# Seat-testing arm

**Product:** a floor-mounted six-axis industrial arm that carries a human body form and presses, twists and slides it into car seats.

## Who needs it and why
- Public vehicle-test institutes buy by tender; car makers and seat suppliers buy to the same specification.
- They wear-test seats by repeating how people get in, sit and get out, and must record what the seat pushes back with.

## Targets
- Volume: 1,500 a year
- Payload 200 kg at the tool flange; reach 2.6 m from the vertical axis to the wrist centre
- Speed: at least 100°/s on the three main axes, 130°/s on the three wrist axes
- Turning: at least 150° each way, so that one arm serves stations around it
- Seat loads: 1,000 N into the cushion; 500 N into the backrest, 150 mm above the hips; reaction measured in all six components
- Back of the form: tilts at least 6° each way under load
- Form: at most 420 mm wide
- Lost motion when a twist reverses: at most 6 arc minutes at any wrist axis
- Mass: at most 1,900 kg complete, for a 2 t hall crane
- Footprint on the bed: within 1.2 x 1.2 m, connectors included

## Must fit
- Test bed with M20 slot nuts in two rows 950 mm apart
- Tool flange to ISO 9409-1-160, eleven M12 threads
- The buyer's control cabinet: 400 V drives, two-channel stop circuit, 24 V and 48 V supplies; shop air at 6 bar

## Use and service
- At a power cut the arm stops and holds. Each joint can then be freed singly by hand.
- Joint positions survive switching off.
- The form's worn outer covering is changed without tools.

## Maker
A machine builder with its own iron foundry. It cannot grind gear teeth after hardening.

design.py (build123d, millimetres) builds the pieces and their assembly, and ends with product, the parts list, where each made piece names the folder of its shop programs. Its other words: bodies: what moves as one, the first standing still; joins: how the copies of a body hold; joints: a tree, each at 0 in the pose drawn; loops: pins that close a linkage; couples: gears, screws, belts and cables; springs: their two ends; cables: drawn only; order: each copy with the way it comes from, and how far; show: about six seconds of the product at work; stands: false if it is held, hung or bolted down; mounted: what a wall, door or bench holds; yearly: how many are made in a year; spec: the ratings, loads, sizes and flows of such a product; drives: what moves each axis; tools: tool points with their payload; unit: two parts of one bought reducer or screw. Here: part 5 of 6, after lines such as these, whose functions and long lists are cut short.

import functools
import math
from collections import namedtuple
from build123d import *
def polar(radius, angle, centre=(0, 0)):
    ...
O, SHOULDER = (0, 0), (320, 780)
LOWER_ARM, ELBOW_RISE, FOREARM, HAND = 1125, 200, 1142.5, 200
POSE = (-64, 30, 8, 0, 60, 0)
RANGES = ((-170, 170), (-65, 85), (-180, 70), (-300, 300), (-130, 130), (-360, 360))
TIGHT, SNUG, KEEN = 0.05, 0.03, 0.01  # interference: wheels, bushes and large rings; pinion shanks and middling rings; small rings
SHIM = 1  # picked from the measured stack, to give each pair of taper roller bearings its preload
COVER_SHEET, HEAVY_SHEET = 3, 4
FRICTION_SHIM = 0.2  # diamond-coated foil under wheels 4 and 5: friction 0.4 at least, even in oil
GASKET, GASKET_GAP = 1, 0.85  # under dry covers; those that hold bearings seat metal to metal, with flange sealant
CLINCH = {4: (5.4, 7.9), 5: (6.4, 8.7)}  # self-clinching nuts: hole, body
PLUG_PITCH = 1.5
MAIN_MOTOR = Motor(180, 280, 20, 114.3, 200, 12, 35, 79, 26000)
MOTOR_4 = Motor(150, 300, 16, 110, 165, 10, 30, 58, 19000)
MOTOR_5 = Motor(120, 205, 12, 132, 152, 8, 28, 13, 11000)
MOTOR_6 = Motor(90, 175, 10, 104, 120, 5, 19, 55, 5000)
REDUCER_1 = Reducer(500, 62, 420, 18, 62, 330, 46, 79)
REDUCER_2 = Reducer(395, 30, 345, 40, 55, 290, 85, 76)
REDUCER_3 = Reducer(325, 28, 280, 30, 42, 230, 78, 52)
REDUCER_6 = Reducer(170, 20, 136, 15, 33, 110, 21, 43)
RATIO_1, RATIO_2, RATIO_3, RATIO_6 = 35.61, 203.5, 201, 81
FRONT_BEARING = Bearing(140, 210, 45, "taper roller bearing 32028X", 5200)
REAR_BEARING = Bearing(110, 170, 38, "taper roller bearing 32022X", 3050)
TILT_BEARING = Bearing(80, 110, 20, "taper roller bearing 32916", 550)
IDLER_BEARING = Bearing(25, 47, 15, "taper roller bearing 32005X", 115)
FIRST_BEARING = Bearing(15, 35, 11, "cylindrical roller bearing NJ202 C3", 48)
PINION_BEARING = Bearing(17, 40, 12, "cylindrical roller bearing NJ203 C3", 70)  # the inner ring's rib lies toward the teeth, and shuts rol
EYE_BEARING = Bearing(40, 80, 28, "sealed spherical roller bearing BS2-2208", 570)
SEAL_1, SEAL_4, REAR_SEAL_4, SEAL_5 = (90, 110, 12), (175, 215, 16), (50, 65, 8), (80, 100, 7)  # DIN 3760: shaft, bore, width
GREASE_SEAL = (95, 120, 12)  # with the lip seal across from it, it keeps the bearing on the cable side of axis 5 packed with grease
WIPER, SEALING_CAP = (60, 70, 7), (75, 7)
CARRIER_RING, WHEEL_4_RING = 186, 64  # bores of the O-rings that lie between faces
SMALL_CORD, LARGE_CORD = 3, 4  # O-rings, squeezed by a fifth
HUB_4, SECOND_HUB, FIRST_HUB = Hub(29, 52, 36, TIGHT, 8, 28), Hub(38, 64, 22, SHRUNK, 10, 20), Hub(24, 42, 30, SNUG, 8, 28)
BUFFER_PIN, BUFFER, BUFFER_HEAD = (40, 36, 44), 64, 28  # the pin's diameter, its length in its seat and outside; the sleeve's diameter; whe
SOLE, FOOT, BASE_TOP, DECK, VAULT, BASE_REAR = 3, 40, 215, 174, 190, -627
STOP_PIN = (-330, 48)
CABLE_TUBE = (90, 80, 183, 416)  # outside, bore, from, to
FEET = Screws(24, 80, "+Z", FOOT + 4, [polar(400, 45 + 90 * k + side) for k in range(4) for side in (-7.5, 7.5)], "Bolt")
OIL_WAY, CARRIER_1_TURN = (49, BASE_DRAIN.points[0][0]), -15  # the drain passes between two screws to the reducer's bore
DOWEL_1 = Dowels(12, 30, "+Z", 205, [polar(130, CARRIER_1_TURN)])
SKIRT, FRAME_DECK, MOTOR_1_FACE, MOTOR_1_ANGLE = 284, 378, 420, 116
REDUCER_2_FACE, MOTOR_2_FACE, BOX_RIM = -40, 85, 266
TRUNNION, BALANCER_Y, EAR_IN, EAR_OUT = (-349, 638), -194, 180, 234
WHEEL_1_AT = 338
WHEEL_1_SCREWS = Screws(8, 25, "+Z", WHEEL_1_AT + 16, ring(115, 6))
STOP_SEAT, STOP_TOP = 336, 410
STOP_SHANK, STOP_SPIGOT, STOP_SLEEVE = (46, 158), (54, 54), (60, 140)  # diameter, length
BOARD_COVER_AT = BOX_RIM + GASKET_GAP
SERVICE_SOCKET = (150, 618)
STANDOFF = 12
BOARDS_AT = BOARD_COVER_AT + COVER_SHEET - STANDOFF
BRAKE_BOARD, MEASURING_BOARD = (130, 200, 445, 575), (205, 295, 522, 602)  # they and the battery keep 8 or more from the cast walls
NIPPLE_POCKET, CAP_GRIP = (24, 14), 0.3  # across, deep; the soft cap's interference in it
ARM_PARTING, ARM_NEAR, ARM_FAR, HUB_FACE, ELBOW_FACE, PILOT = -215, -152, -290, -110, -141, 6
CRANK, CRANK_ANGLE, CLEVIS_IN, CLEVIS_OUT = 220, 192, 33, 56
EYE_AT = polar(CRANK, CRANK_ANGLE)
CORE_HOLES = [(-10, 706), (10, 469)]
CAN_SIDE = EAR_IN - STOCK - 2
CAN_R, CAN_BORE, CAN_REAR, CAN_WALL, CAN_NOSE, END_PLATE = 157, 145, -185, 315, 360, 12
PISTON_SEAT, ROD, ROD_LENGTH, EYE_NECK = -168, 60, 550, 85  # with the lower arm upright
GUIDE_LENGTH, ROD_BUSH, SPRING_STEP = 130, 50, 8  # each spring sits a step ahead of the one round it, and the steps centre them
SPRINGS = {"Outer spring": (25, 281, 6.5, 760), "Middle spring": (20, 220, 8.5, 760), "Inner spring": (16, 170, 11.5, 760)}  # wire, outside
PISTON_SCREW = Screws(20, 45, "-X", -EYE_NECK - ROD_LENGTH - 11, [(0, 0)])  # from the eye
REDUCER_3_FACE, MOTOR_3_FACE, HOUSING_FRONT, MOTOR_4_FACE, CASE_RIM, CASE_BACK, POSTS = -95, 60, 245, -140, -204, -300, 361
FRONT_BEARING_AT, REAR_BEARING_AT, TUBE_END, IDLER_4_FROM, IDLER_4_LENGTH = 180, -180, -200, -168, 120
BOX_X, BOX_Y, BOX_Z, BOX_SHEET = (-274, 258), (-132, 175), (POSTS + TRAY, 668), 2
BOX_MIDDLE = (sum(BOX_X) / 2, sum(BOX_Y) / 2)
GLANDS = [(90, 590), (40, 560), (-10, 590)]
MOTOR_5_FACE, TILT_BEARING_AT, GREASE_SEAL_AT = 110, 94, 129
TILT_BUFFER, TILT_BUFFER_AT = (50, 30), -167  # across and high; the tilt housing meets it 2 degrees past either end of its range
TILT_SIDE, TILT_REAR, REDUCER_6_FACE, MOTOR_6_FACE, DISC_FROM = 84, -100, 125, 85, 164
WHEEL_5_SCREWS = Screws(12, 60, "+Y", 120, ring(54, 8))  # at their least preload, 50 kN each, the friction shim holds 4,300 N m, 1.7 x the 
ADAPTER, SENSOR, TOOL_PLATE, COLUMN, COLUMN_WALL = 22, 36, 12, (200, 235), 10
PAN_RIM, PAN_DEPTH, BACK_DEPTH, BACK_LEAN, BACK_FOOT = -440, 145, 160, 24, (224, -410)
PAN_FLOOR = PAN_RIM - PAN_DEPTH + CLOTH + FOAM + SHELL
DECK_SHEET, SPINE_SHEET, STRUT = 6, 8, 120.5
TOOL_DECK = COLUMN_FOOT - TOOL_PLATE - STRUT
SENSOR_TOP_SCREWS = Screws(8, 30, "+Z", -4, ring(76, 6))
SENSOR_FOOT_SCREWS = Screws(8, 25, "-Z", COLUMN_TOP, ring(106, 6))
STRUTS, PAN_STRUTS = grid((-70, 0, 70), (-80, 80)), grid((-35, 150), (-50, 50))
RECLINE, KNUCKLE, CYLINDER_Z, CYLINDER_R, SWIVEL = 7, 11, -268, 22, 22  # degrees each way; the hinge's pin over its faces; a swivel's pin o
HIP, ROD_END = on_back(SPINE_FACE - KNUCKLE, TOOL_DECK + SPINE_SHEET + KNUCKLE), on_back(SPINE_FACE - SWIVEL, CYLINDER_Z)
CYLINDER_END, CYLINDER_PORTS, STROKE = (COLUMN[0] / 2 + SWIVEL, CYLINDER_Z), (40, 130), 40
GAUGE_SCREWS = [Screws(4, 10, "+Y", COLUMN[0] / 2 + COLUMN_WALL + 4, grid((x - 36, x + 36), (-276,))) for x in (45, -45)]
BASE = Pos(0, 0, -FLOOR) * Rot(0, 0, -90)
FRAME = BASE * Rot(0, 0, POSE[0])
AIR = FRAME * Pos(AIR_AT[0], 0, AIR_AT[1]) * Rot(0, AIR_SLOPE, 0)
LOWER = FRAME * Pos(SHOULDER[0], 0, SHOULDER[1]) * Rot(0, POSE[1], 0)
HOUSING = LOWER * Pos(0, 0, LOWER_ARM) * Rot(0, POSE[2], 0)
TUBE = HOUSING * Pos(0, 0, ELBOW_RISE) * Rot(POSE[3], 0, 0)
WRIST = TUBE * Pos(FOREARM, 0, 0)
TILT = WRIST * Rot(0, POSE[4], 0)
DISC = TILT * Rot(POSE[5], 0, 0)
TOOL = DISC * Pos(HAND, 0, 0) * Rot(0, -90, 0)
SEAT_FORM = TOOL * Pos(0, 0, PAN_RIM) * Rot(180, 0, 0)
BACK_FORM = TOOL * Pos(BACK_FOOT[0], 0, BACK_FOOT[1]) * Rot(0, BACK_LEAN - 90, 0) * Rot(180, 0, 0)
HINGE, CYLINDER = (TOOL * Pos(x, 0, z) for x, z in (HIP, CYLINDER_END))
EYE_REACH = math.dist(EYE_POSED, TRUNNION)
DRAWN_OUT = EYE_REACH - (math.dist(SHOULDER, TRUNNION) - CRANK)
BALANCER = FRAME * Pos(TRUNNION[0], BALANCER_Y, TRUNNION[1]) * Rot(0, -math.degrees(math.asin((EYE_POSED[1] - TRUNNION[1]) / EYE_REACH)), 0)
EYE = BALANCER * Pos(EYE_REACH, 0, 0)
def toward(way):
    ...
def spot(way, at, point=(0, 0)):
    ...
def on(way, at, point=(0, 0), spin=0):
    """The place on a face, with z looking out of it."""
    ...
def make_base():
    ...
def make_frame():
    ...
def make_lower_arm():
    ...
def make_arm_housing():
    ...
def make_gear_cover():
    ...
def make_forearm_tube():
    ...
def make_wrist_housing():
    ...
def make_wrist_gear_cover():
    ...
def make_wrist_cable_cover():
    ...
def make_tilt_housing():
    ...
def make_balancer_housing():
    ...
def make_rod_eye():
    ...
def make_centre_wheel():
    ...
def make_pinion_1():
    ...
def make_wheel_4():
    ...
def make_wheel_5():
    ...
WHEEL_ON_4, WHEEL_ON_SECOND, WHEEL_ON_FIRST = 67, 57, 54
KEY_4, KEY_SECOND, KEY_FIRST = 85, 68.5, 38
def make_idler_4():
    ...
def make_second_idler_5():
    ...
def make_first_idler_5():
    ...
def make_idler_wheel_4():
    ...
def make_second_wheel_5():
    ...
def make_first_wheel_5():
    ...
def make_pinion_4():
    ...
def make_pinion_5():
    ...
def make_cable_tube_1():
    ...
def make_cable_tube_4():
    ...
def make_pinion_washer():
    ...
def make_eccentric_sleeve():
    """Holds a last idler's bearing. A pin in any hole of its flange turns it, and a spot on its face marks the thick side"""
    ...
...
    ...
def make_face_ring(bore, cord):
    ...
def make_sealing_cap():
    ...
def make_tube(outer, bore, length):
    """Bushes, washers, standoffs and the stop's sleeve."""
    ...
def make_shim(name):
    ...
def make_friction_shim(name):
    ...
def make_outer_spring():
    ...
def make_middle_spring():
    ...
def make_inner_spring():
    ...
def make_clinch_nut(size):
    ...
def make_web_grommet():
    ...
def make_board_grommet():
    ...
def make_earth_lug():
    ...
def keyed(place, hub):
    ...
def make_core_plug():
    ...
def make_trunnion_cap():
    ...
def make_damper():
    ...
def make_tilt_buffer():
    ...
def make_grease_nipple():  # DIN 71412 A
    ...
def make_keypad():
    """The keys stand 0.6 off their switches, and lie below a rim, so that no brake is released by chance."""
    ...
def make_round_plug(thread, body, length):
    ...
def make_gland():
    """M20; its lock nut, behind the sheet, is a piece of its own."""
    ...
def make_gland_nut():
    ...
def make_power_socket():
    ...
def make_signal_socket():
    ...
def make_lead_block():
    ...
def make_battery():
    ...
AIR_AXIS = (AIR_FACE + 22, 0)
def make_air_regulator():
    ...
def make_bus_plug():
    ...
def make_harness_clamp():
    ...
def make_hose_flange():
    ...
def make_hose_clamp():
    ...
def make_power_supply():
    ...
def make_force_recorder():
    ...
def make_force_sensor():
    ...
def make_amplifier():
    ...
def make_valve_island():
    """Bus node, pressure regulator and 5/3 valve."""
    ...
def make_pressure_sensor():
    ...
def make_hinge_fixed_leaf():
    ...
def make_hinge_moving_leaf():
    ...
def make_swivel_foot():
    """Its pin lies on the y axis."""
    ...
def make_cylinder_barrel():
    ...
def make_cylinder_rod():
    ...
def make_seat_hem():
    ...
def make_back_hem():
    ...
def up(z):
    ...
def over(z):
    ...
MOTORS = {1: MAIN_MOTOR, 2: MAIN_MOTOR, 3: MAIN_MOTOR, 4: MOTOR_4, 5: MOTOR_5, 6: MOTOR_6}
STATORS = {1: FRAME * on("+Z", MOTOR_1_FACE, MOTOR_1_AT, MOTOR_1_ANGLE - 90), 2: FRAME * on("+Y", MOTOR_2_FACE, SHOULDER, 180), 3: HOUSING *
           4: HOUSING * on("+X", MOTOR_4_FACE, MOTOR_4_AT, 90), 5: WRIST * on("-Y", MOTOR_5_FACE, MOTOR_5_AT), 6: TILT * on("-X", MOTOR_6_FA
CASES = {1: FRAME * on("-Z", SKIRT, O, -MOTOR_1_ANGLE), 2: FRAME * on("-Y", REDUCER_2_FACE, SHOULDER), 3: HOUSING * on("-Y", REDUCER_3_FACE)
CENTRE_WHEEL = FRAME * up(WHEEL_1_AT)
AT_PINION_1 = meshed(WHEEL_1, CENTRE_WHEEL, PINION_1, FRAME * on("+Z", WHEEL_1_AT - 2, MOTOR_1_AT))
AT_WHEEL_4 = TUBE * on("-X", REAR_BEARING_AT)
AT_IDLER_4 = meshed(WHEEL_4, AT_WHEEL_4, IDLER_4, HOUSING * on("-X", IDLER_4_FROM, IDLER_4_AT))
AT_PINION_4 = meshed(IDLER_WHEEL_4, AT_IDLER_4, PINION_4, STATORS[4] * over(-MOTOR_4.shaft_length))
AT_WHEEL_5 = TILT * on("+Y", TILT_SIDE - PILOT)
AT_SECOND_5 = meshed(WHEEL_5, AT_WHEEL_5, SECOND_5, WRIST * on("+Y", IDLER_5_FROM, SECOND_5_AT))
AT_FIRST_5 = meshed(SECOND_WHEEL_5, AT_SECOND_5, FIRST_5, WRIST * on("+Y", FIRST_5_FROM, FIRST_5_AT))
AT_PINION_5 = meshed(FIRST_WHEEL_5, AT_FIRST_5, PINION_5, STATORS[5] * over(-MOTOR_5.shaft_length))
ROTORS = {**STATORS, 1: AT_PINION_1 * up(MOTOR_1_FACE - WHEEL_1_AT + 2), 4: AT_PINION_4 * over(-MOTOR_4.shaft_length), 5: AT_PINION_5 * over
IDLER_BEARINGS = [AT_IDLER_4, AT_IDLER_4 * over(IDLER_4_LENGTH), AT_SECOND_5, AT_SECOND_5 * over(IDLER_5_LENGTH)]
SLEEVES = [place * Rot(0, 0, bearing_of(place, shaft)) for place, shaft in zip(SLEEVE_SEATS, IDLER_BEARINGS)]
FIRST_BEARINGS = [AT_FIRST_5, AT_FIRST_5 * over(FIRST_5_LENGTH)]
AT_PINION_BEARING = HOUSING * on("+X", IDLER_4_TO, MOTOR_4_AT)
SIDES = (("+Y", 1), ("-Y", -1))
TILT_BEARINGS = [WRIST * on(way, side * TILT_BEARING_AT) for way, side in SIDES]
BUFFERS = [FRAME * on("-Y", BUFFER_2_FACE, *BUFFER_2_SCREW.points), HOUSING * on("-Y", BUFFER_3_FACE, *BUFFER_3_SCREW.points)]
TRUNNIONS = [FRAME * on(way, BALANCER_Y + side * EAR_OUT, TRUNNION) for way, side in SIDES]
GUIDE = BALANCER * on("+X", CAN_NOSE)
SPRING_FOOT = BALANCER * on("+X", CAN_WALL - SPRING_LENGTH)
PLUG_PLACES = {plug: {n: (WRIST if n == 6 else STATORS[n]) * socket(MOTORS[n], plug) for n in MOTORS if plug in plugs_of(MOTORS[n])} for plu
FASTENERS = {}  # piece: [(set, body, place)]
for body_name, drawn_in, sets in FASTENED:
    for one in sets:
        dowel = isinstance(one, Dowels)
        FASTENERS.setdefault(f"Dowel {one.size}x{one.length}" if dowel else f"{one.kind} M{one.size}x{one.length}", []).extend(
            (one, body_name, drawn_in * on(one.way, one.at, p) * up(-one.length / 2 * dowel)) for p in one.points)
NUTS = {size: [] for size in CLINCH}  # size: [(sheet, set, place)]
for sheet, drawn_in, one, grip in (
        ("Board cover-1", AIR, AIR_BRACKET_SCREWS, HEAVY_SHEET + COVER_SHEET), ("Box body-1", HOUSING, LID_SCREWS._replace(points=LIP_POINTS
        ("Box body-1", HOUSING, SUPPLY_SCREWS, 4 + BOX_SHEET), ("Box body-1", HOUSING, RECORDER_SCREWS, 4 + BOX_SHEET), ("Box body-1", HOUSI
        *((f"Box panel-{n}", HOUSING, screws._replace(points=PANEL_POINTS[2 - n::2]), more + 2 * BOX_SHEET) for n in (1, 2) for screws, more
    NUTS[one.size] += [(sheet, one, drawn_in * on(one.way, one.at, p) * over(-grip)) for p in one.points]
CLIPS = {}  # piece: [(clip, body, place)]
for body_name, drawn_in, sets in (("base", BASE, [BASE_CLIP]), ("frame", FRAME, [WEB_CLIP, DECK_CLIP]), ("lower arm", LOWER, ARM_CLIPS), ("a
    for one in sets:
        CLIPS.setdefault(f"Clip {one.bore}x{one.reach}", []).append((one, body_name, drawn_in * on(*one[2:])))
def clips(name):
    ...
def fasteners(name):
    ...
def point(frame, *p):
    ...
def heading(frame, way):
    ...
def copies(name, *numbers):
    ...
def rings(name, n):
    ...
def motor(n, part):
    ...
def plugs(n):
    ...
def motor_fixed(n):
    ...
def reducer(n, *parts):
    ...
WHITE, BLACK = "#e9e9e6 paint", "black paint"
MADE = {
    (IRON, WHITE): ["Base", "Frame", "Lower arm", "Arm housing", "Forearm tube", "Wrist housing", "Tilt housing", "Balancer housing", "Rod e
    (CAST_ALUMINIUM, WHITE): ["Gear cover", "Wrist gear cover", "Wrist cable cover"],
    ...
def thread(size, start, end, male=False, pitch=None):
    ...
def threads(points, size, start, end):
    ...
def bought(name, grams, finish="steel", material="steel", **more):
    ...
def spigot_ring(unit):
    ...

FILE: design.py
def pieces():
    found = {}
    for (material, finish), names in MADE.items():
        for name in names:
            folder = name.lower().replace(" ", "_")
            cuts = [c for c in getattr(globals()["make_" + folder], "cuts", []) if c.kind in ("tap", "thread")]
            planned = [thread(c.d, *(point(Location(), *(spot(c.way, c.at, p) - toward(c.way) * deep)) for deep in (0, c.depth)), c.kind == "thread", c.more[0])
                       for c in cuts for p in c.points if name in ("Balancer rod", "Rod eye")]
            found[name] = {"folder": folder, "material": material, "finish": finish, **({"threads": planned} if planned else {})}
    for n, rating in ((1, "5.5 kW continuous, 11 kW in moves, 28 N m at 20 A, 70 N m at 50 A, 4000 rpm at most"), (4, "3.9 kW 28 N m, 2000 rpm at most"),
                      (5, "2.8 kW 16.5 N m, 2000 rpm at most"), (6, "1.9 kW 6.5 N m, 3000 rpm at most")):
        m, unit = MOTORS[n], f"AC servo motor 400 V {rating}, with 24 V brake{' of 45 N m' * (n == 1)} and resolver"
        sockets = [thread(PLUGS[plug].thread, point(socket(m, plug), 0, 0, 0), point(socket(m, plug), 0, 0, -10), pitch=PLUGS[plug].pitch) for plug in plugs_of(m)]
        nose = threads([O], 12, -m.shaft_length, 28 - m.shaft_length) if n == 1 else []
        if n == 6:
            found["Motor 6 socket block"], sockets = bought("terminal block with an M23 and an M12 socket and a cable grip, 630 V 30 A", 180, "black plastic", "PA6", threads=sockets), []
        for part, share, more in (("stator", 0.61, {"finish": WHITE, "threads": sockets}), ("rotor", 0.28, {"threads": nose}), ("brake", 0.1, {}), ("resolver", 0.01, {})):
            found[motor(n, part)[:-2]] = bought(unit, round(share * m.grams), **more)
        found[motor(n, "O-ring")[:-2]] = spigot_ring(m)
    for n, unit, rating, kilograms in ((1, REDUCER_1, f"{RATIO_1}:1 4900 N m, hollow", 86), (2, REDUCER_2, f"{RATIO_2}:1 7000 N m", 95), (3, REDUCER_3, f"{RATIO_3}:1 4900 N m", 56), (6, REDUCER_6, f"{RATIO_6}:1 600 N m", 7)):
        name, screws, top = f"cycloidal reducer {rating}, with main bearings and lip seal", REDUCER_MATES[unit][1], SKIRT - WHEEL_1_AT - 4
        found[f"Reducer {n} case"] = bought(name, 300 * kilograms, WHITE)
        found[f"Reducer {n} carrier"] = bought(name, 670 * kilograms, threads=threads(centred(screws), screws.size, unit.out, unit.out - 2 * screws.size - 2))
        found[f"Reducer {n} input"] = bought(name, 30 * kilograms, threads=threads(WHEEL_1_SCREWS.points, 8, top, top + 18) if n == 1 else [])
        found[f"Reducer {n} O-ring"] = spigot_ring(unit)
    for name, b in (("Front", FRONT_BEARING), ("Rear", REAR_BEARING), ("Tilt", TILT_BEARING), ("Idler", IDLER_BEARING), ("First idler", FIRST_BEARING), ("Pinion", PINION_BEARING), ("Eye", EYE_BEARING)):
        for part, share in (("inner", 0.6), ("outer", 0.4)):
            found[f"{name} bearing {part} ring"] = bought(f"{b.code} {b.bore} x {b.outer} x {b.width}", round(share * b.grams))
    for name, (shaft, bore, width) in (("Axis 1 lip seal", SEAL_1), ("Axis 4 lip seal", SEAL_4), ("Rear lip seal", REAR_SEAL_4), ("Axis 5 lip seal", SEAL_5), ("Grease seal", GREASE_SEAL), ("Rod wiper", WIPER)):
        found[name] = bought(f"NBR lip seal {shaft} x {bore} x {width}", round(bore * width / 18), "black rubber", "rubber NBR")
    for name, items in FASTENERS.items():
        one = items[0][0]
        size, shank = name.split()[-1], [thread(one.size, (0, 0, 0), (0, 0, -one.length), True, PLUG_PITCH if "Plug" in name else None)]
        found[name] = {"Dowel": {"bought": f"ISO2338 {size}"}, "Screw": {"bought": f"ISO4762 {size}", "finish": "zinc steel"},
                       "Button": {"bought": f"ISO7380 {size}", "finish": "zinc steel"}, "Bolt": {"bought": f"ISO4017 {size}"},
                       "Eye": bought(f"lifting eye bolt DIN 580 M{one.size}", 450, "zinc steel", threads=shank),
                       "Plug": bought(f"magnetic oil plug DIN 908 M{one.size}x1.5 with seal", one.size ** 2 // 10, "blackened steel", threads=shank)}[name.split()[0]]
    screwed = lambda size, pitch=1: [thread(size, (0, 0, 0), (0, 0, -8), True, pitch)]
    for name, items in CLIPS.items():
        one = items[0][0]
        found[name] = bought(f"rubber-lined cable clip {one.bore} on an M8 stud, {one.reach} high", one.bore + one.reach // 3, "zinc steel", threads=[thread(8, (0, 0, 0), (0, 0, -10), True)])
    for name, (outer, bore) in SHIMS.items():
        found[name] = bought(f"shim washer DIN 988 {bore} x {outer} x {SHIM}", round(0.006 * (outer ** 2 - bore ** 2)))
    for name, (outer, bore, *_) in FRICTION_SHIMS.items():
        found[name] = bought(f"nickel-diamond coated friction shim {bore} x {outer} x {FRICTION_SHIM}", 6)
    for name, rating, grams in zip(PLUGS, ("M40 motor plug, 6 poles, 630 V 70 A", "M23 motor plug, 6 poles, 630 V 30 A", "M12 resolver plug, 8 poles"), (320, 90, 25)):
        found[name] = bought("keyed " + rating, grams, threads=screwed(PLUGS[name].thread, PLUGS[name].pitch))
    butt, cylinder = "heavy butt hinge 96 x 88 x 4, pin 10", "double-acting air cylinder, bore 40, stroke 40, with a swivel foot at each end"
    return found | {
        **{f"Clinch nut M{size}": {"bought": f"CLINCH M{size}"} for size in CLINCH},
        "Carrier O-ring": {"bought": f"ORING {CARRIER_RING}x{LARGE_CORD}", "material": "rubber NBR"},
        "Wheel 4 O-ring": {"bought": f"ORING {WHEEL_4_RING}x{SMALL_CORD}", "material": "rubber NBR"},
        "Sealing cap": bought("NBR end cap 75 x 7", 40, "black rubber", "rubber NBR"),
        "Web grommet": bought("split cable grommet 60, four holes", 60, "#d4d4d0 rubber", "rubber NBR"),
        "Board grommet": bought("split cable grommet 70, nine holes", 100, "black rubber", "rubber NBR"),
        "Earth lug": bought("toothed ring terminal M6 for the earth wire, 4 mm2", 3, "zinc", "copper"),
        "Foot washer": {"bought": "ISO7089 M24"},
        "Standoff": {"bought": f"STANDOFF M3x{STANDOFF}"},
        "Key 8": bought("parallel key DIN 6885 A 8x7x28", 12),
        "Key 10": bought("parallel key DIN 6885 A 10x8x20", 11),
        "Dowel 10x32": bought("hardened dowel pin ISO 8734 10 x 32", 20),
        "Grease nipple": bought("grease nipple DIN 71412 A M8x1", 4, "zinc steel", threads=[thread(8, (0, 0, 0), (0, 0, -6), True, 1)]),
        "Trunnion bush": bought("plain bearing bush 50 x 58 x 23 with grease grooves", 135, "bronze", "phosphor bronze"),
        "Trunnion cap": bought("soft push-in cover cap 112", 25, "#e9e9e6 plastic", "TPU"),
        "Rod bush": bought("self-lubricating oil-filled bush 60 x 70 x 50", 340, "bronze", "sintered bronze"),
        "Stop sleeve": bought("polyurethane damper sleeve 60 x 45 x 140", 205, "dark grey plastic", "TPU"),
        "Buffer sleeve": bought("polyurethane damper sleeve 64 x 39 x 38", 90, "dark grey plastic", "TPU"),
        "Tilt buffer": bought("polyurethane buffer 50 x 30 on a steel stud M10", 110, "dark grey plastic", "TPU", threads=[thread(10, (0, 0, 0), (0, 0, -20), True)]),
        "Damper": bought("polyurethane damper 56 x 34 x 20 on a steel foot", 70, "black rubber", "TPU"),
        "Core plug": bought("oval rubber plug 62 x 98", 25, "black rubber", "rubber NBR"),
        "Keypad": bought("self-adhesive silicone keypad, six keys in a guard", 30, "black rubber", "silicone"),
        "Service socket": bought("M16 socket for the 24 V brake supply, with cap", 20, "black plastic", "PA6", threads=screwed(16)),
        "Power socket": bought("keyed modular bulkhead socket for motor power, 690 V, 9 poles of 70 A, 9 of 40 A and earth", 780, "zinc", "zinc"),
        "Signal socket": bought("keyed bulkhead socket for the measuring bus and 24 V, 12 poles", 80, "zinc", "zinc"),
        "Battery": bought("primary lithium battery pack 3.6 V with protection, thermistor, lead and plug", 70, "black plastic", "ABS"),
        "Air regulator": bought("air regulator with shut-off, 10 bar", 420, "aluminium", "aluminium 6061-T6", threads=[thread(16, (4, *AIR_AXIS), (14, *AIR_AXIS), pitch=1)]),
        "Air coupling": bought("self-closing air quick coupling", 40, "#2747b0 plastic", "acetal (POM)", threads=screwed(16)),
        "Bus plug": bought("hooded connector for tool supply and field bus", 260, "black plastic", "PA6"),
        "Harness clamp": bought("cable clamp block, bore 21", 40, "white plastic", "PA6"),
        "Hose flange": bought("flange for corrugated conduit NW48", 150, "#a79f7c plastic", "PA6"),
        "Hose clamp": bought("end clamp for corrugated conduit NW48", 140, "black plastic", "PA6"),
        "Gland": bought("cable gland M20x1.5", 12, "black plastic", "PA6", threads=[thread(20, (0, 0, 0), (0, 0, -10), True, 1.5)]),
        "Gland nut": bought("lock nut for cable gland M20x1.5", 3, "black plastic", "PA6", threads=[thread(20, (0, 0, 0), (0, 0, 5), pitch=1.5)]),
        "Power supply": bought("DC converter 48 V to 24 V 10 A with fuse", 1100, "aluminium", "aluminium 6061-T6"),
        "Force recorder": bought("force acquisition unit with Ethernet, 24 V 12 W", 1600, "aluminium", "aluminium 6061-T6"),
        "Force sensor": bought("six-component force and torque sensor 5 kN 1000 N m", 3000, threads=threads(SENSOR_TOP_SCREWS.points, 8, -ADAPTER, -ADAPTER - 15)
                               + threads(SENSOR_FOOT_SCREWS.points, 8, -ADAPTER - SENSOR, 16 - ADAPTER - SENSOR)),
        "Amplifier": bought("six-channel bridge amplifier 24 V 3 W", 900, "aluminium", "aluminium 6061-T6"),
        "Valve island": bought("field bus valve island with a pressure regulator and a 5/3 valve, 24 V 8 W", 1300, "black plastic", "PA6"),
        "Pressure sensor": bought("in-line air pressure sensor with display, 10 bar, 24 V 1 W", 90, "#8797a6 plastic", "PA6"),
        "Hinge fixed leaf": bought(butt, 220, "blackened steel"),
        "Hinge moving leaf": bought(butt, 170, "blackened steel"),
        "Cylinder barrel": bought(cylinder, 400, "aluminium", "aluminium 6061-T6"),
        "Cylinder rod": bought(cylinder, 420, "chrome"),
        "Swivel foot": bought(cylinder, 160, "zinc steel"),
        "Seat hem": bought("push-on edge clip strip for 15 mm, 1.7 m", 170, "#e6e0c4 rubber", "rubber EPDM"),
        "Back hem": bought("push-on edge clip strip for 15 mm, 1.25 m", 125, "#e6e0c4 rubber", "rubber EPDM"),
    }


def bodies():
    inner, outer = (lambda name, *numbers, part=part: copies(f"{name} bearing {part} ring", *numbers) for part in ("inner", "outer"))
    found = {
        "base": ["Floor plate-1", "Base-1"],
        "frame": ["Frame-1", *reducer(1, "case", "O-ring"), *reducer(2, "case", "O-ring"), *motor_fixed(1), *motor_fixed(2), "Axis 1 lip seal-1", "Stop pin-1", "Stop sleeve-1",
                  *copies("Trunnion pin", 1, 2), *copies("Trunnion cap", 1, 2), *copies("Grease nipple", 1, 2), "Buffer pin-1", "Buffer sleeve-1",
                  "Board cover-1", "Board cover gasket-1", *copies("Standoff", *range(1, len(STANDOFFS) + 1)), "Brake board-1", "Measuring board-1", "Battery-1",
                  "Keypad-1", "Service socket-1", "Air bracket-1", "Air regulator-1", "Air coupling-1", "Bus plug-1", "Web grommet-1", "Board grommet-1", *copies("Clinch nut M5", *range(1, len(NUTS[5]) + 1))],
        "lower arm": ["Lower arm-1", *reducer(2, "carrier"), *reducer(3, "carrier"), "Eye pin-1", "Eye sleeve-1", *inner("Eye", 1), "Hand hole cover-1", *copies("Core plug", 1, 2), "Damper-1"],
        "arm housing": ["Arm housing-1", *reducer(3, "case", "O-ring"), *motor_fixed(3), *motor_fixed(4), "Gear cover-1", "Buffer pin-2", "Buffer sleeve-2", *outer("Pinion", 1), *outer("Front", 1), *outer("Rear", 1),
                        *outer("Idler", 1, 2), *copies("Eccentric sleeve", 1, 2), "Axis 4 lip seal-1", "Rear lip seal-1", "Clamp bracket-1", "Harness clamp-1", "Box tray-1", "Box body-1", "Box lid-1", *copies("Box panel", 1, 2),
                        "Hose flange-1", *copies("Gland", 1, 2, 3), *copies("Gland nut", 1, 2, 3), "Power supply-1", "Force recorder-1", *copies("Clinch nut M4", *range(1, len(NUTS[4]) + 1))],
        "forearm": ["Forearm tube-1", "Wheel 4-1", "Wheel 4 O-ring-1", "Axis 4 shim-1", "Cable tube 4-1", *inner("Front", 1), *inner("Rear", 1), "Window cover-1", "Wrist housing-1", *motor_fixed(5), *outer("Tilt", 1, 2),
                    *outer("Idler", 3, 4), *outer("First idler", 1, 2), *copies("Axis 5 lip seal", 1, 2), "Grease seal-1", "Tilt buffer-1", "Motor 6 socket block-1", *plugs(6),
                    "Wrist gasket-1", "Wrist gear cover-1", "Wrist cable cover-1", "Friction shim 4-1", *copies("Eccentric sleeve", 3, 4)],
        "tilt": ["Tilt housing-1", "Wheel 5-1", "Friction shim 5-1", "Sealing cap-1", "Axis 5 shim-1", "Cable journal-1", *inner("Tilt", 1, 2), "Tilt cap-1", *motor_fixed(6), *reducer(6, "case", "O-ring")],
        "tool": ["Turning disc-1", *reducer(6, "carrier"), "Tool adapter-1", "Force sensor-1", "Tool top plate-1", *copies("Column plate", 1, 2, 3, 4), "Tool foot plate-1",
                 *copies("Strut", *range(1, 11)), "Tool deck-1", "Seat plate-1", "Spine foot-1", "Hinge fixed leaf-1", "Swivel foot-1", "Amplifier-1", "Valve island-1", "Hose clamp-1",
                 *copies("Pressure sensor", 1, 2), *(f"Seat {part}-1" for part in ("shell", "foam", "cloth", "hem"))],
        "back": ["Spine-1", "Hinge moving leaf-1", "Swivel foot-2", *(f"Back {part}-1" for part in ("shell", "foam", "cloth", "hem"))],
        "cylinder": ["Cylinder barrel-1"],
        "cylinder rod": ["Cylinder rod-1"],
        "balancer": ["Balancer housing-1", *copies("Trunnion bush", 1, 2), "Rod guide-1", *copies("Rod bush", 1, 2), "Rod wiper-1", "End plate-1", "End cap-1", *(name + "-1" for name in SPRINGS)],
        "balancer rod": ["Balancer rod-1", "Piston-1", "Rod eye-1", *outer("Eye", 1)],
        "centre wheel": ["Centre wheel-1", *reducer(1, "input")],
        "idler 4": ["Idler 4-1", "Key 8-1", "Idler wheel 4-1", "Idler shim-1", *inner("Idler", 1, 2)],
        "second idler 5": ["Second idler 5-1", "Key 10-1", "Second wheel 5-1", "Idler shim-2", *inner("Idler", 3, 4)],
        "first idler 5": ["First idler 5-1", "Key 8-2", "First wheel 5-1", *inner("First idler", 1, 2)],
        "rotor 1": [motor(1, "rotor"), "Pinion 1-1", "Pinion washer-1"],
        "rotor 4": [motor(4, "rotor"), "Pinion 4-1", *inner("Pinion", 1)],
        "rotor 5": [motor(5, "rotor"), "Pinion 5-1"],
        **{f"rotor {n}": [motor(n, "rotor"), *reducer(n, "input")] for n in (2, 3, 6)},
    }
    for name, items in (FASTENERS | CLIPS).items():
        for k, (_, body, _) in enumerate(items):
            found[body].append(f"{name}-{k + 1}")
    return found


BEARING_FITS = [("Front", 1, "Forearm tube", "Arm housing"), ("Rear", 1, "Forearm tube", "Arm housing"), ("Tilt", 1, "Wheel 5", "Wrist housing"), ("Tilt", 2, "Cable journal", "Wrist housing"),
                ("First idler", 1, "First idler 5", "Wrist housing"), ("First idler", 2, "First idler 5", "Wrist gear cover"), ("Pinion", 1, "Pinion 4", "Gear cover")]
SLEEVED_SHAFTS = ["Idler 4-1", "Idler 4-1", "Second idler 5-1", "Second idler 5-1"]
PRESSED = [*((copy, mate + "-1") for name, n, *mates in BEARING_FITS for copy, mate in zip(rings(name + " bearing", n), mates)),
           *(pair for n, shaft in enumerate(SLEEVED_SHAFTS, 1) for pair in zip(rings("Idler bearing", n), [shaft, f"Eccentric sleeve-{n}"])),
           ("Wheel 4-1", "Forearm tube-1"), ("Eye bearing outer ring-1", "Rod eye-1"), ("Cable tube 1-1", "Base-1"), ("Cable tube 4-1", "Wheel 4-1"), ("Pinion 4-1", motor(4, "rotor")), ("Pinion 5-1", motor(5, "rotor")),
           ("Idler wheel 4-1", "Idler 4-1"), ("Second wheel 5-1", "Second idler 5-1"), ("First wheel 5-1", "First idler 5-1"), ("Trunnion bush-1", "Balancer housing-1"),
           ("Trunnion bush-2", "Balancer housing-1"), ("Rod bush-1", "Rod guide-1"), ("Rod bush-2", "Rod guide-1"), ("Rod wiper-1", "Rod guide-1"), ("Axis 1 lip seal-1", "Frame-1"), ("Axis 4 lip seal-1", "Arm housing-1"),
           ("Rear lip seal-1", "Gear cover-1"), ("Axis 5 lip seal-1", "Wrist housing-1"), ("Axis 5 lip seal-2", "Wrist housing-1"), ("Grease seal-1", "Wrist housing-1"), ("Stop sleeve-1", "Stop pin-1"),
           *((f"{a}-{n}", f"{b}-{n}") for a, b in (("Buffer sleeve", "Buffer pin"), ("Trunnion cap", "Trunnion pin")) for n in (1, 2)),
           *zip(copies("Dowel 12x30", 1, 2, 3), ["Base-1", *reducer(2, "carrier"), *reducer(3, "carrier")]), *zip(copies("Dowel 20x50", 1, 2), ["Floor plate-1"] * 2),
           *zip(copies("Dowel 10x32", 1, 2, 3, 4), ["Arm housing-1"] * 2 + ["Wrist housing-1"] * 2), *zip(copies("Dowel 6x12", 1, 2, 3, 4), ["Tool adapter-1"] * 2 + ["Tool top plate-1"] * 2),
           *zip(copies("Dowel 8x20", 1, 2, 3, 4), ["Forearm tube-1"] * 2 + ["Tilt housing-1"] * 2), ("Dowel 12x20-1", "Tool adapter-1"),
           ("Sealing cap-1", "Wheel 5-1"), ("Web grommet-1", "Frame-1"), ("Board grommet-1", "Frame-1"),
           *((f"Clinch nut M{size}-{k + 1}", sheet) for size in NUTS for k, (sheet, *_) in enumerate(NUTS[size])),
           ("Core plug-1", "Lower arm-1"), ("Core plug-2", "Lower arm-1"), *((f"Standoff-{k + 1}", "Board cover-1") for k in range(len(STANDOFFS)))]
GLUED = [("Keypad-1", "Board cover-1"), ("Seat shell-1", "Seat plate-1"), ("Seat foam-1", "Seat shell-1"), ("Back foam-1", "Back shell-1")]
CLIPPED = [(f"{form} hem-1", f"{form} {part}-1") for form in ("Seat", "Back") for part in ("cloth", "shell")]
LINKS = ["base", "frame", "lower arm", "arm housing", "forearm", "tilt", "tool"]
AXES = [(FRAME, "+Z"), (LOWER, "+Y"), (HOUSING, "+Y"), (TUBE, "+X"), (TILT, "+Y"), (DISC, "+X")]


def hinge(name, carrier, moves, frame, way="+Z", **more):
    return {"name": name, "type": "hinge", "on": carrier, "moves": moves, "at": point(frame, 0, 0, 0), "axis": heading(frame, way), **more}


def spur(follows, drive, small, large, *between):
    return {"follows": follows, "drive": drive, "ratio": -large.teeth / small.teeth, "between": list(between)}


def eye_reach(lean):
    return math.dist(polar(CRANK, CRANK_ANGLE - lean, SHOULDER), TRUNNION)


def eye_rise(lean):
    return math.degrees(math.asin((polar(CRANK, CRANK_ANGLE - lean, SHOULDER)[1] - TRUNNION[1]) / eye_reach(lean)))


SWING = [eye_rise(POSE[1]) - eye_rise(lean) for lean in range(RANGES[1][0], RANGES[1][1] + 1)]


def move(seconds, *angles, recline=0):
    return {"move": {**{f"axis {k + 1}": angle for k, angle in enumerate(angles)}, "recline": recline}, "seconds": seconds}


if __name__ == "__main__":
    assembly = Compound(children=[
        BASE * make_floor_plate(),  # Floor plate-1
        BASE * make_base(),  # Base-1
        *[BASE * on("+Z", FOOT, p) * make_tube(44, 25, 4) for p in FEET.points],  # Foot washer
        BASE * make_socket_plate(),  # Socket plate-1
        BASE * make_power_socket(),  # Power socket-1
        BASE * make_signal_socket(),  # Signal socket-1
        BASE * up(CABLE_TUBE[2]) * make_cable_tube_1(),  # Cable tube 1-1
        BASE * make_earth_lug(),  # Earth lug-1
        BASE * up(DOWEL_1.at + 0.3 * LARGE_CORD) * make_face_ring(CARRIER_RING, LARGE_CORD),  # Carrier O-ring-1
        FRAME * make_frame(),  # Frame-1
        CASES[1] * make_reducer_case(REDUCER_1),  # Reducer 1 case-1
        BASE * on("-Z", SKIRT, O, -CARRIER_1_TURN) * make_reducer_carrier(REDUCER_1),  # Reducer 1 carrier-1
        FRAME * on("-Z", SKIRT) * make_reducer_input(REDUCER_1),  # Reducer 1 input-1
        CASES[1] * up(-8) * make_o_ring(REDUCER_1.spigot, LARGE_CORD),  # Reducer 1 O-ring-1
        CENTRE_WHEEL * make_centre_wheel(),  # Centre wheel-1
        AT_PINION_1 * make_pinion_1(),  # Pinion 1-1
        AT_PINION_1 * up(-5) * make_pinion_washer(),  # Pinion washer-1
        FRAME * over(FRAME_DECK + SEAL_1[2]) * make_lip_seal(*SEAL_1),  # Axis 1 lip seal-1
        FRAME * on("+Z", STOP_SEAT, STOP_PIN) * make_stop_pin(),  # Stop pin-1
        FRAME * on("-Z", STOP_SEAT - 16, STOP_PIN) * make_tube(STOP_SLEEVE[0], STOP_SHANK[0] - 1, STOP_SLEEVE[1]),  # Stop sleeve-1
        *[place * make_buffer_pin() for place in BUFFERS],  # Buffer pin
        *[place * make_tube(BUFFER, BUFFER_PIN[0] - 1, BUFFER_PIN[2] - 6) for place in BUFFERS],  # Buffer sleeve
        *[STATORS[n] * make_motor_stator(MAIN_MOTOR) for n in (1, 2, 3)],  # Main motor stator
        *[ROTORS[n] * make_motor_rotor(MAIN_MOTOR) for n in (1, 2, 3)],  # Main motor rotor
        *[STATORS[n] * make_motor_brake(MAIN_MOTOR) for n in (1, 2, 3)],  # Main motor brake
        *[STATORS[n] * make_motor_resolver(MAIN_MOTOR) for n in (1, 2, 3)],  # Main motor resolver
        *[STATORS[n] * up(-5) * make_o_ring(MAIN_MOTOR.spigot, SMALL_CORD) for n in (1, 2, 3)],  # Main motor O-ring
        FRAME * make_board_cover_gasket(),  # Board cover gasket-1
        FRAME * make_board_cover(),  # Board cover-1
        *[FRAME * on("-Y", BOARD_COVER_AT + COVER_SHEET, p) * make_tube(4.2, 3, STANDOFF) for p in STANDOFFS],  # Standoff
        FRAME * on("+Y", BOARDS_AT - 1.6, middle(BRAKE_BOARD)) * make_brake_board(),  # Brake board-1
        FRAME * on("+Y", BOARDS_AT - 1.6, middle(MEASURING_BOARD)) * make_measuring_board(),  # Measuring board-1
        FRAME * make_battery(),  # Battery-1
        FRAME * make_keypad(),  # Keypad-1
        FRAME * on("+Y", BOARD_COVER_AT + COVER_SHEET, SERVICE_SOCKET) * make_round_plug(16, 25, 10),  # Service socket-1
        FRAME * make_web_grommet(),  # Web grommet-1
        FRAME * make_board_grommet(),  # Board grommet-1
        AIR * make_air_bracket(),  # Air bracket-1
        AIR * make_air_regulator(),  # Air regulator-1
        AIR * on("-X", 4, AIR_AXIS) * make_round_plug(16, 26, 76),  # Air coupling-1
        AIR * make_bus_plug(),  # Bus plug-1
        CASES[2] * make_reducer_case(REDUCER_2),  # Reducer 2 case-1
        LOWER * on("-Y", REDUCER_2_FACE) * make_reducer_carrier(REDUCER_2),  # Reducer 2 carrier-1
        CASES[2] * Rot(0, 0, 180) * make_reducer_input(REDUCER_2),  # Reducer 2 input-1
        CASES[2] * up(-8) * make_o_ring(REDUCER_2.spigot, LARGE_CORD),  # Reducer 2 O-ring-1
        LOWER * make_lower_arm(),  # Lower arm-1
        LOWER * make_hand_hole_cover(),  # Hand hole cover-1
        *[LOWER * on("+Y", ARM_NEAR, p) * make_core_plug() for p in CORE_HOLES],  # Core plug
        LOWER * make_damper(),  # Damper-1
        LOWER * on("+Y", BALANCER_Y - CLEVIS_OUT, EYE_AT) * make_eye_pin(),  # Eye pin-1
        LOWER * on("+Y", BALANCER_Y + EYE_BEARING.width / 2, EYE_AT) * make_eye_sleeve(),  # Eye sleeve-1
        BALANCER * make_balancer_housing(),  # Balancer housing-1
        *[place * make_trunnion_pin() for place in TRUNNIONS],  # Trunnion pin
        *[place * up(-NIPPLE_POCKET[1]) * make_grease_nipple() for place in TRUNNIONS],  # Grease nipple
        *[place * make_trunnion_cap() for place in TRUNNIONS],  # Trunnion cap
        *[BALANCER * on(way, side * (CAN_SIDE - 23)) * make_tube(58 + TIGHT, 50, 23) for way, side in SIDES],  # Trunnion bush
        GUIDE * make_rod_guide(),  # Rod guide-1
        *[GUIDE * up(z) * make_tube(70 + TIGHT, ROD, ROD_BUSH) for z in (5 - ROD_BUSH, -GUIDE_LENGTH)],  # Rod bush
        GUIDE * up(5) * make_lip_seal(*WIPER),  # Rod wiper-1
        BALANCER * make_end_plate(),  # End plate-1
        BALANCER * on("-X", CAN_REAR - END_PLATE) * make_end_cap(),  # End cap-1
        SPRING_FOOT * make_outer_spring(),  # Outer spring-1
        SPRING_FOOT * up(SPRING_STEP) * make_middle_spring(),  # Middle spring-1
        SPRING_FOOT * up(2 * SPRING_STEP) * make_inner_spring(),  # Inner spring-1
        EYE * on("+X", -EYE_NECK) * make_balancer_rod(),  # Balancer rod-1
        EYE * on("+X", PISTON_SCREW.at) * make_piston(),  # Piston-1
        EYE * make_rod_eye(),  # Rod eye-1
        EYE * on("+Y", -EYE_BEARING.width / 2) * make_inner_ring(EYE_BEARING),  # Eye bearing inner ring-1
        EYE * on("+Y", -EYE_BEARING.width / 2) * make_outer_ring(EYE_BEARING),  # Eye bearing outer ring-1
        CASES[3] * make_reducer_case(REDUCER_3),  # Reducer 3 case-1
        LOWER * on("-Y", REDUCER_3_FACE, (0, LOWER_ARM)) * make_reducer_carrier(REDUCER_3),  # Reducer 3 carrier-1
        CASES[3] * make_reducer_input(REDUCER_3),  # Reducer 3 input-1
        CASES[3] * up(-8) * make_o_ring(REDUCER_3.spigot, LARGE_CORD),  # Reducer 3 O-ring-1
        HOUSING * make_arm_housing(),  # Arm housing-1
        STATORS[4] * make_motor_stator(MOTOR_4),  # Motor 4 stator-1
        ROTORS[4] * make_motor_rotor(MOTOR_4),  # Motor 4 rotor-1
        STATORS[4] * make_motor_brake(MOTOR_4),  # Motor 4 brake-1
        STATORS[4] * make_motor_resolver(MOTOR_4),  # Motor 4 resolver-1
        STATORS[4] * up(-5) * make_o_ring(MOTOR_4.spigot, SMALL_CORD),  # Motor 4 O-ring-1
        AT_PINION_4 * make_pinion_4(),  # Pinion 4-1
        AT_IDLER_4 * make_idler_4(),  # Idler 4-1
        AT_IDLER_4 * up(WHEEL_ON_4) * make_idler_wheel_4(),  # Idler wheel 4-1
        AT_WHEEL_4 * make_wheel_4(),  # Wheel 4-1
        TUBE * on("-X", TUBE_END) * make_friction_shim("Friction shim 4"),  # Friction shim 4-1
        AT_WHEEL_4 * make_shim("Axis 4 shim"),  # Axis 4 shim-1
        TUBE * on("-X", TUBE_END - 0.3 * SMALL_CORD) * make_face_ring(WHEEL_4_RING, SMALL_CORD),  # Wheel 4 O-ring-1
        *[place * up(IDLER_BEARING.width) * make_shim("Idler shim") for place in (AT_IDLER_4, AT_SECOND_5)],  # Idler shim
        keyed(AT_IDLER_4 * up(KEY_4), HUB_4),  # Key 8-1
        keyed(AT_FIRST_5 * up(KEY_FIRST), FIRST_HUB),  # Key 8-2
        keyed(AT_SECOND_5 * up(KEY_SECOND), SECOND_HUB),  # Key 10-1
        *[place * make_inner_ring(IDLER_BEARING) for place in IDLER_BEARINGS],  # Idler bearing inner ring
        *[place * make_outer_ring(IDLER_BEARING) for place in IDLER_BEARINGS],  # Idler bearing outer ring
        *[place * make_eccentric_sleeve() for place in SLEEVES],  # Eccentric sleeve
        AT_PINION_BEARING * make_inner_ring(PINION_BEARING),  # Pinion bearing inner ring-1
        AT_PINION_BEARING * make_outer_ring(PINION_BEARING),  # Pinion bearing outer ring-1
        HOUSING * make_gear_cover(),  # Gear cover-1
        TUBE * on("+X", CASE_BACK) * make_lip_seal(*REAR_SEAL_4),  # Rear lip seal-1
        HOUSING * make_clamp_bracket(),  # Clamp bracket-1
        HOUSING * make_harness_clamp(),  # Harness clamp-1
        TUBE * make_forearm_tube(),  # Forearm tube-1
        TUBE * on("-X", TUBE_END) * make_cable_tube_4(),  # Cable tube 4-1
        TUBE * on("+X", FRONT_BEARING_AT) * make_inner_ring(FRONT_BEARING),  # Front bearing inner ring-1
        TUBE * on("+X", FRONT_BEARING_AT) * make_outer_ring(FRONT_BEARING),  # Front bearing outer ring-1
        TUBE * on("-X", REAR_BEARING_AT + REAR_BEARING.width) * make_inner_ring(REAR_BEARING),  # Rear bearing inner ring-1
        TUBE * on("-X", REAR_BEARING_AT + REAR_BEARING.width) * make_outer_ring(REAR_BEARING),  # Rear bearing outer ring-1
        TUBE * on("-X", HOUSING_FRONT) * make_lip_seal(*SEAL_4),  # Axis 4 lip seal-1
        TUBE * make_window_cover(),  # Window cover-1

        WRIST * make_wrist_housing(),  # Wrist housing-1
        STATORS[5] * make_motor_stator(MOTOR_5),  # Motor 5 stator-1
        ROTORS[5] * make_motor_rotor(MOTOR_5),  # Motor 5 rotor-1
        STATORS[5] * make_motor_brake(MOTOR_5),  # Motor 5 brake-1
        STATORS[5] * make_motor_resolver(MOTOR_5),  # Motor 5 resolver-1
        STATORS[5] * up(5) * make_o_ring(MOTOR_5.spigot, SMALL_CORD),  # Motor 5 O-ring-1
        AT_PINION_5 * make_pinion_5(),  # Pinion 5-1
        AT_FIRST_5 * make_first_idler_5(),  # First idler 5-1
        AT_FIRST_5 * over(WHEEL_ON_FIRST) * make_first_wheel_5(),  # First wheel 5-1
        AT_SECOND_5 * make_second_idler_5(),  # Second idler 5-1
        AT_SECOND_5 * up(WHEEL_ON_SECOND) * make_second_wheel_5(),  # Second wheel 5-1
        AT_WHEEL_5 * make_wheel_5(),  # Wheel 5-1
        AT_WHEEL_5 * make_friction_shim("Friction shim 5"),  # Friction shim 5-1
        TILT * on("+Y", WHEEL_5_SCREWS.at + 13) * make_sealing_cap(),  # Sealing cap-1
        TILT_BEARINGS[1] * up(TILT_BEARING.width) * make_shim("Axis 5 shim"),  # Axis 5 shim-1
        *[place * make_inner_ring(FIRST_BEARING) for place in FIRST_BEARINGS],  # First idler bearing inner ring
        *[place * make_outer_ring(FIRST_BEARING) for place in FIRST_BEARINGS],  # First idler bearing outer ring
        *[place * make_inner_ring(TILT_BEARING) for place in TILT_BEARINGS],  # Tilt bearing inner ring
        *[place * make_outer_ring(TILT_BEARING) for place in TILT_BEARINGS],  # Tilt bearing outer ring
        *[place * up(-SEAL_5[2]) * make_lip_seal(*SEAL_5) for place in TILT_BEARINGS],  # Axis 5 lip seal
        WRIST * on("+Y", -GREASE_SEAL_AT) * make_lip_seal(*GREASE_SEAL),  # Grease seal-1
        WRIST * on("+X", TILT_BUFFER_AT) * make_tilt_buffer(),  # Tilt buffer-1
        WRIST * make_lead_block(),  # Motor 6 socket block-1
        WRIST * Rot(180, 0, 0) * make_wrist_gasket(),  # Wrist gasket-1
        WRIST * make_wrist_gear_cover(),  # Wrist gear cover-1
        WRIST * Pos(0, -GASKET_GAP, 0) * Rot(180, 0, 0) * make_wrist_cable_cover(),  # Wrist cable cover-1
        TILT * make_tilt_housing(),  # Tilt housing-1
        TILT * on("-Y", PILOT - TILT_SIDE) * make_cable_journal(),  # Cable journal-1
        TILT * on("-X", TILT_REAR) * make_tilt_cap(),  # Tilt cap-1
        STATORS[6] * make_motor_stator(MOTOR_6),  # Motor 6 stator-1
        ROTORS[6] * make_motor_rotor(MOTOR_6),  # Motor 6 rotor-1
        STATORS[6] * make_motor_brake(MOTOR_6),  # Motor 6 brake-1
        STATORS[6] * make_motor_resolver(MOTOR_6),  # Motor 6 resolver-1
        STATORS[6] * up(5) * make_o_ring(MOTOR_6.spigot, SMALL_CORD),  # Motor 6 O-ring-1
        CASES[6] * make_reducer_case(REDUCER_6),  # Reducer 6 case-1
        DISC * on("+X", REDUCER_6_FACE) * make_reducer_carrier(REDUCER_6),  # Reducer 6 carrier-1
        CASES[6] * make_reducer_input(REDUCER_6),  # Reducer 6 input-1
        CASES[6] * up(-8) * make_o_ring(REDUCER_6.spigot, LARGE_CORD),  # Reducer 6 O-ring-1
        DISC * on("+X", DISC_FROM, O, 90) * make_turning_disc(),  # Turning disc-1
        *[place * make_round_plug(*PLUGS["Main power plug"][:3]) for place in PLUG_PLACES["Main power plug"].values()],  # Main power plug
        *[place * make_round_plug(*PLUGS["Power plug"][:3]) for place in PLUG_PLACES["Power plug"].values()],  # Power plug
        *[place * make_round_plug(*PLUGS["Signal plug"][:3]) for place in PLUG_PLACES["Signal plug"].values()],  # Signal plug
        HOUSING * make_box_tray(),  # Box tray-1
        HOUSING * make_box_body(),  # Box body-1
        HOUSING * on("+Y", BOX_Y[1], (BOX_MIDDLE[0], BOX_Z[0] + BOX_SHEET), 180) * make_box_panel(),  # Box panel-1
        HOUSING * on("-Y", BOX_Y[0], (BOX_MIDDLE[0], BOX_Z[0] + BOX_SHEET)) * make_box_panel(),  # Box panel-2
        HOUSING * make_box_lid(),  # Box lid-1
        HOUSING * make_hose_flange(),  # Hose flange-1
        *[HOUSING * on("-X", BOX_X[0], p) * make_gland() for p in GLANDS],  # Gland
        *[HOUSING * on("+X", BOX_X[0] + BOX_SHEET, p) * make_gland_nut() for p in GLANDS],  # Gland nut
        HOUSING * make_power_supply(),  # Power supply-1
        HOUSING * make_force_recorder(),  # Force recorder-1
        TOOL * make_tool_adapter(),  # Tool adapter-1
        TOOL * make_force_sensor(),  # Force sensor-1
        TOOL * make_tool_top_plate(),  # Tool top plate-1
        *[TOOL * Rot(0, 0, 90 * k) * Pos(COLUMN[0] / 2 + COLUMN_WALL * (k % 2), 0, 0) * make_column_plate() for k in range(4)],  # Column plate
        TOOL * make_tool_foot_plate(),  # Tool foot plate-1
        *[TOOL * on("+Z", TOOL_DECK, p) * make_strut() for p in STRUTS],  # Strut
        *[TOOL * on("+Z", PAN_FLOOR + DECK_SHEET, p) * make_strut() for p in PAN_STRUTS],  # Strut
        TOOL * make_tool_deck(),  # Tool deck-1
        TOOL * make_spine_foot(),  # Spine foot-1
        TOOL * make_hinge_fixed_leaf(),  # Hinge fixed leaf-1
        BACK_FORM * make_hinge_moving_leaf(),  # Hinge moving leaf-1
        BACK_FORM * make_spine(),  # Spine-1
        CYLINDER * make_cylinder_barrel(),  # Cylinder barrel-1
        CYLINDER * make_cylinder_rod(),  # Cylinder rod-1
        CYLINDER * make_swivel_foot(),  # Swivel foot-1
        TOOL * Pos(ROD_END[0], 0, ROD_END[1]) * Rot(0, 180 + BACK_LEAN, 0) * make_swivel_foot(),  # Swivel foot-2
        *[TOOL * Pos(one.points[0][0] - GAUGE_SCREWS[0].points[0][0], 0, 0) * make_pressure_sensor() for one in GAUGE_SCREWS],  # Pressure sensor
        TOOL * make_hose_clamp(),  # Hose clamp-1
        TOOL * make_amplifier(),  # Amplifier-1
        TOOL * make_valve_island(),  # Valve island-1
        SEAT_FORM * make_seat_plate(),  # Seat plate-1
        SEAT_FORM * make_seat_shell(),  # Seat shell-1
        SEAT_FORM * make_seat_foam(),  # Seat foam-1
        SEAT_FORM * make_seat_cloth(),  # Seat cloth-1
        SEAT_FORM * make_seat_hem(),  # Seat hem-1
        BACK_FORM * make_back_shell(),  # Back shell-1
        BACK_FORM * make_back_foam(),  # Back foam-1
        BACK_FORM * make_back_cloth(),  # Back cloth-1
        BACK_FORM * make_back_hem(),  # Back hem-1
        *clips("Clip 22x64"),  # Clip 22x64
        *clips("Clip 50x35"),  # Clip 50x35
        *clips("Clip 50x45"),  # Clip 50x45
        *clips("Clip 50x76"),  # Clip 50x76
        *clips("Clip 66x52"),  # Clip 66x52
        *clips("Clip 66x105"),  # Clip 66x105
        *[place * make_clinch_nut(4) for *_, place in NUTS[4]],  # Clinch nut M4
        *[place * make_clinch_nut(5) for *_, place in NUTS[5]],  # Clinch nut M5
        *fasteners("Bolt M24x80"),  # Bolt M24x80
        *fasteners("Button screw M4x8"),  # Button screw M4x8
        *fasteners("Button screw M4x10"),  # Button screw M4x10
        *fasteners("Button screw M6x10"),  # Button screw M6x10
        *fasteners("Button screw M6x12"),  # Button screw M6x12
        *fasteners("Button screw M8x12"),  # Button screw M8x12
        *fasteners("Button screw M8x20"),  # Button screw M8x20
        *fasteners("Dowel 6x12"),  # Dowel 6x12
        *fasteners("Dowel 8x20"),  # Dowel 8x20
        *fasteners("Dowel 10x32"),  # Dowel 10x32
        *fasteners("Dowel 12x20"),  # Dowel 12x20
        *fasteners("Dowel 12x30"),  # Dowel 12x30
        *fasteners("Dowel 20x50"),  # Dowel 20x50
        *fasteners("Eye bolt M20x30"),  # Eye bolt M20x30
        *fasteners("Plug M12x8"),  # Plug M12x8
        *fasteners("Plug M20x12"),  # Plug M20x12
        *fasteners("Screw M3x6"),  # Screw M3x6
        *fasteners("Screw M4x8"),  # Screw M4x8
        *fasteners("Screw M4x10"),  # Screw M4x10
        *fasteners("Screw M4x20"),  # Screw M4x20
        *fasteners("Screw M4x50"),  # Screw M4x50
        *fasteners("Screw M5x10"),  # Screw M5x10
        *fasteners("Screw M5x16"),  # Screw M5x16
        *fasteners("Screw M5x20"),  # Screw M5x20
        *fasteners("Screw M5x25"),  # Screw M5x25
        *fasteners("Screw M6x10"),  # Screw M6x10
        *fasteners("Screw M6x16"),  # Screw M6x16
        *fasteners("Screw M6x20"),  # Screw M6x20
        *fasteners("Screw M8x20"),  # Screw M8x20
        *fasteners("Screw M8x25"),  # Screw M8x25
        *fasteners("Screw M8x30"),  # Screw M8x30
        *fasteners("Screw M8x35"),  # Screw M8x35
        *fasteners("Screw M8x40"),  # Screw M8x40
        *fasteners("Screw M8x50"),  # Screw M8x50
        *fasteners("Screw M10x25"),  # Screw M10x25
        *fasteners("Screw M10x30"),  # Screw M10x30
        *fasteners("Screw M10x35"),  # Screw M10x35
        *fasteners("Screw M12x25"),  # Screw M12x25
        *fasteners("Screw M12x30"),  # Screw M12x30
        *fasteners("Screw M12x35"),  # Screw M12x35
        *fasteners("Screw M12x40"),  # Screw M12x40
        *fasteners("Screw M12x50"),  # Screw M12x50
        *fasteners("Screw M12x55"),  # Screw M12x55
        *fasteners("Screw M12x60"),  # Screw M12x60
        *fasteners("Screw M12x80"),  # Screw M12x80
        *fasteners("Screw M16x60"),  # Screw M16x60
        *fasteners("Screw M20x45"),  # Screw M20x45
    ])

product = {
    "name": "Six-axis seat-testing arm, 200 kg, 2.6 m",
    "yearly": 1500,
    "pieces": pieces(),
    "bodies": bodies(),
    "joins": [*([*pair, "press"] for pair in PRESSED), *([*pair, "glue"] for pair in GLUED), *([*pair, "clamp"] for pair in CLIPPED)],
    "joints": [
        # The ranges are the bare arm's, inside its fence; with box, hose, form and floor leads fitted the controller keeps within less
        # Axes 1, 2, 3 and 5 meet their buffers 2 degrees past either end
        *(hinge(f"axis {k + 1}", LINKS[k], LINKS[k + 1], *AXES[k], range=[end - POSE[k] for end in RANGES[k]]) for k in range(6)),
        hinge("balancer swing", "frame", "balancer", BALANCER, "+Y", range=[round(min(SWING) - 0.2, 1), round(max(SWING) + 0.2, 1)]),
        {"name": "balancer stroke", "type": "slide", "on": "balancer", "moves": "balancer rod", "at": point(GUIDE, 0, 0, 0), "axis": heading(BALANCER, "+X"),
         "range": [round(-DRAWN_OUT - 1, 1), round(eye_reach(RANGES[1][1]) - EYE_REACH + 1, 1)]},
        hinge("recline", "tool", "back", HINGE, "+Y", range=[-RECLINE, RECLINE]),
        hinge("cylinder swing", "tool", "cylinder", CYLINDER, "+Y", range=[-1.6, 1.9]),
        {"name": "cylinder stroke", "type": "slide", "on": "cylinder", "moves": "cylinder rod", "at": point(CYLINDER, 140, 0, 0), "axis": heading(CYLINDER, "+X"), "range": [-STROKE / 2, STROKE / 2]},
        hinge("centre wheel", "frame", "centre wheel", CENTRE_WHEEL),
        hinge("rotor 1", "frame", "rotor 1", STATORS[1]),
        hinge("rotor 2", "frame", "rotor 2", STATORS[2]),
        hinge("rotor 3", "arm housing", "rotor 3", STATORS[3]),
        hinge("idler 4", "arm housing", "idler 4", AT_IDLER_4, "-Z"),
        hinge("rotor 4", "arm housing", "rotor 4", STATORS[4]),
        hinge("second idler 5", "forearm", "second idler 5", AT_SECOND_5),
        hinge("first idler 5", "forearm", "first idler 5", AT_FIRST_5),
        hinge("rotor 5", "forearm", "rotor 5", AT_PINION_5),
        hinge("rotor 6", "tilt", "rotor 6", STATORS[6], "-Z"),
    ],
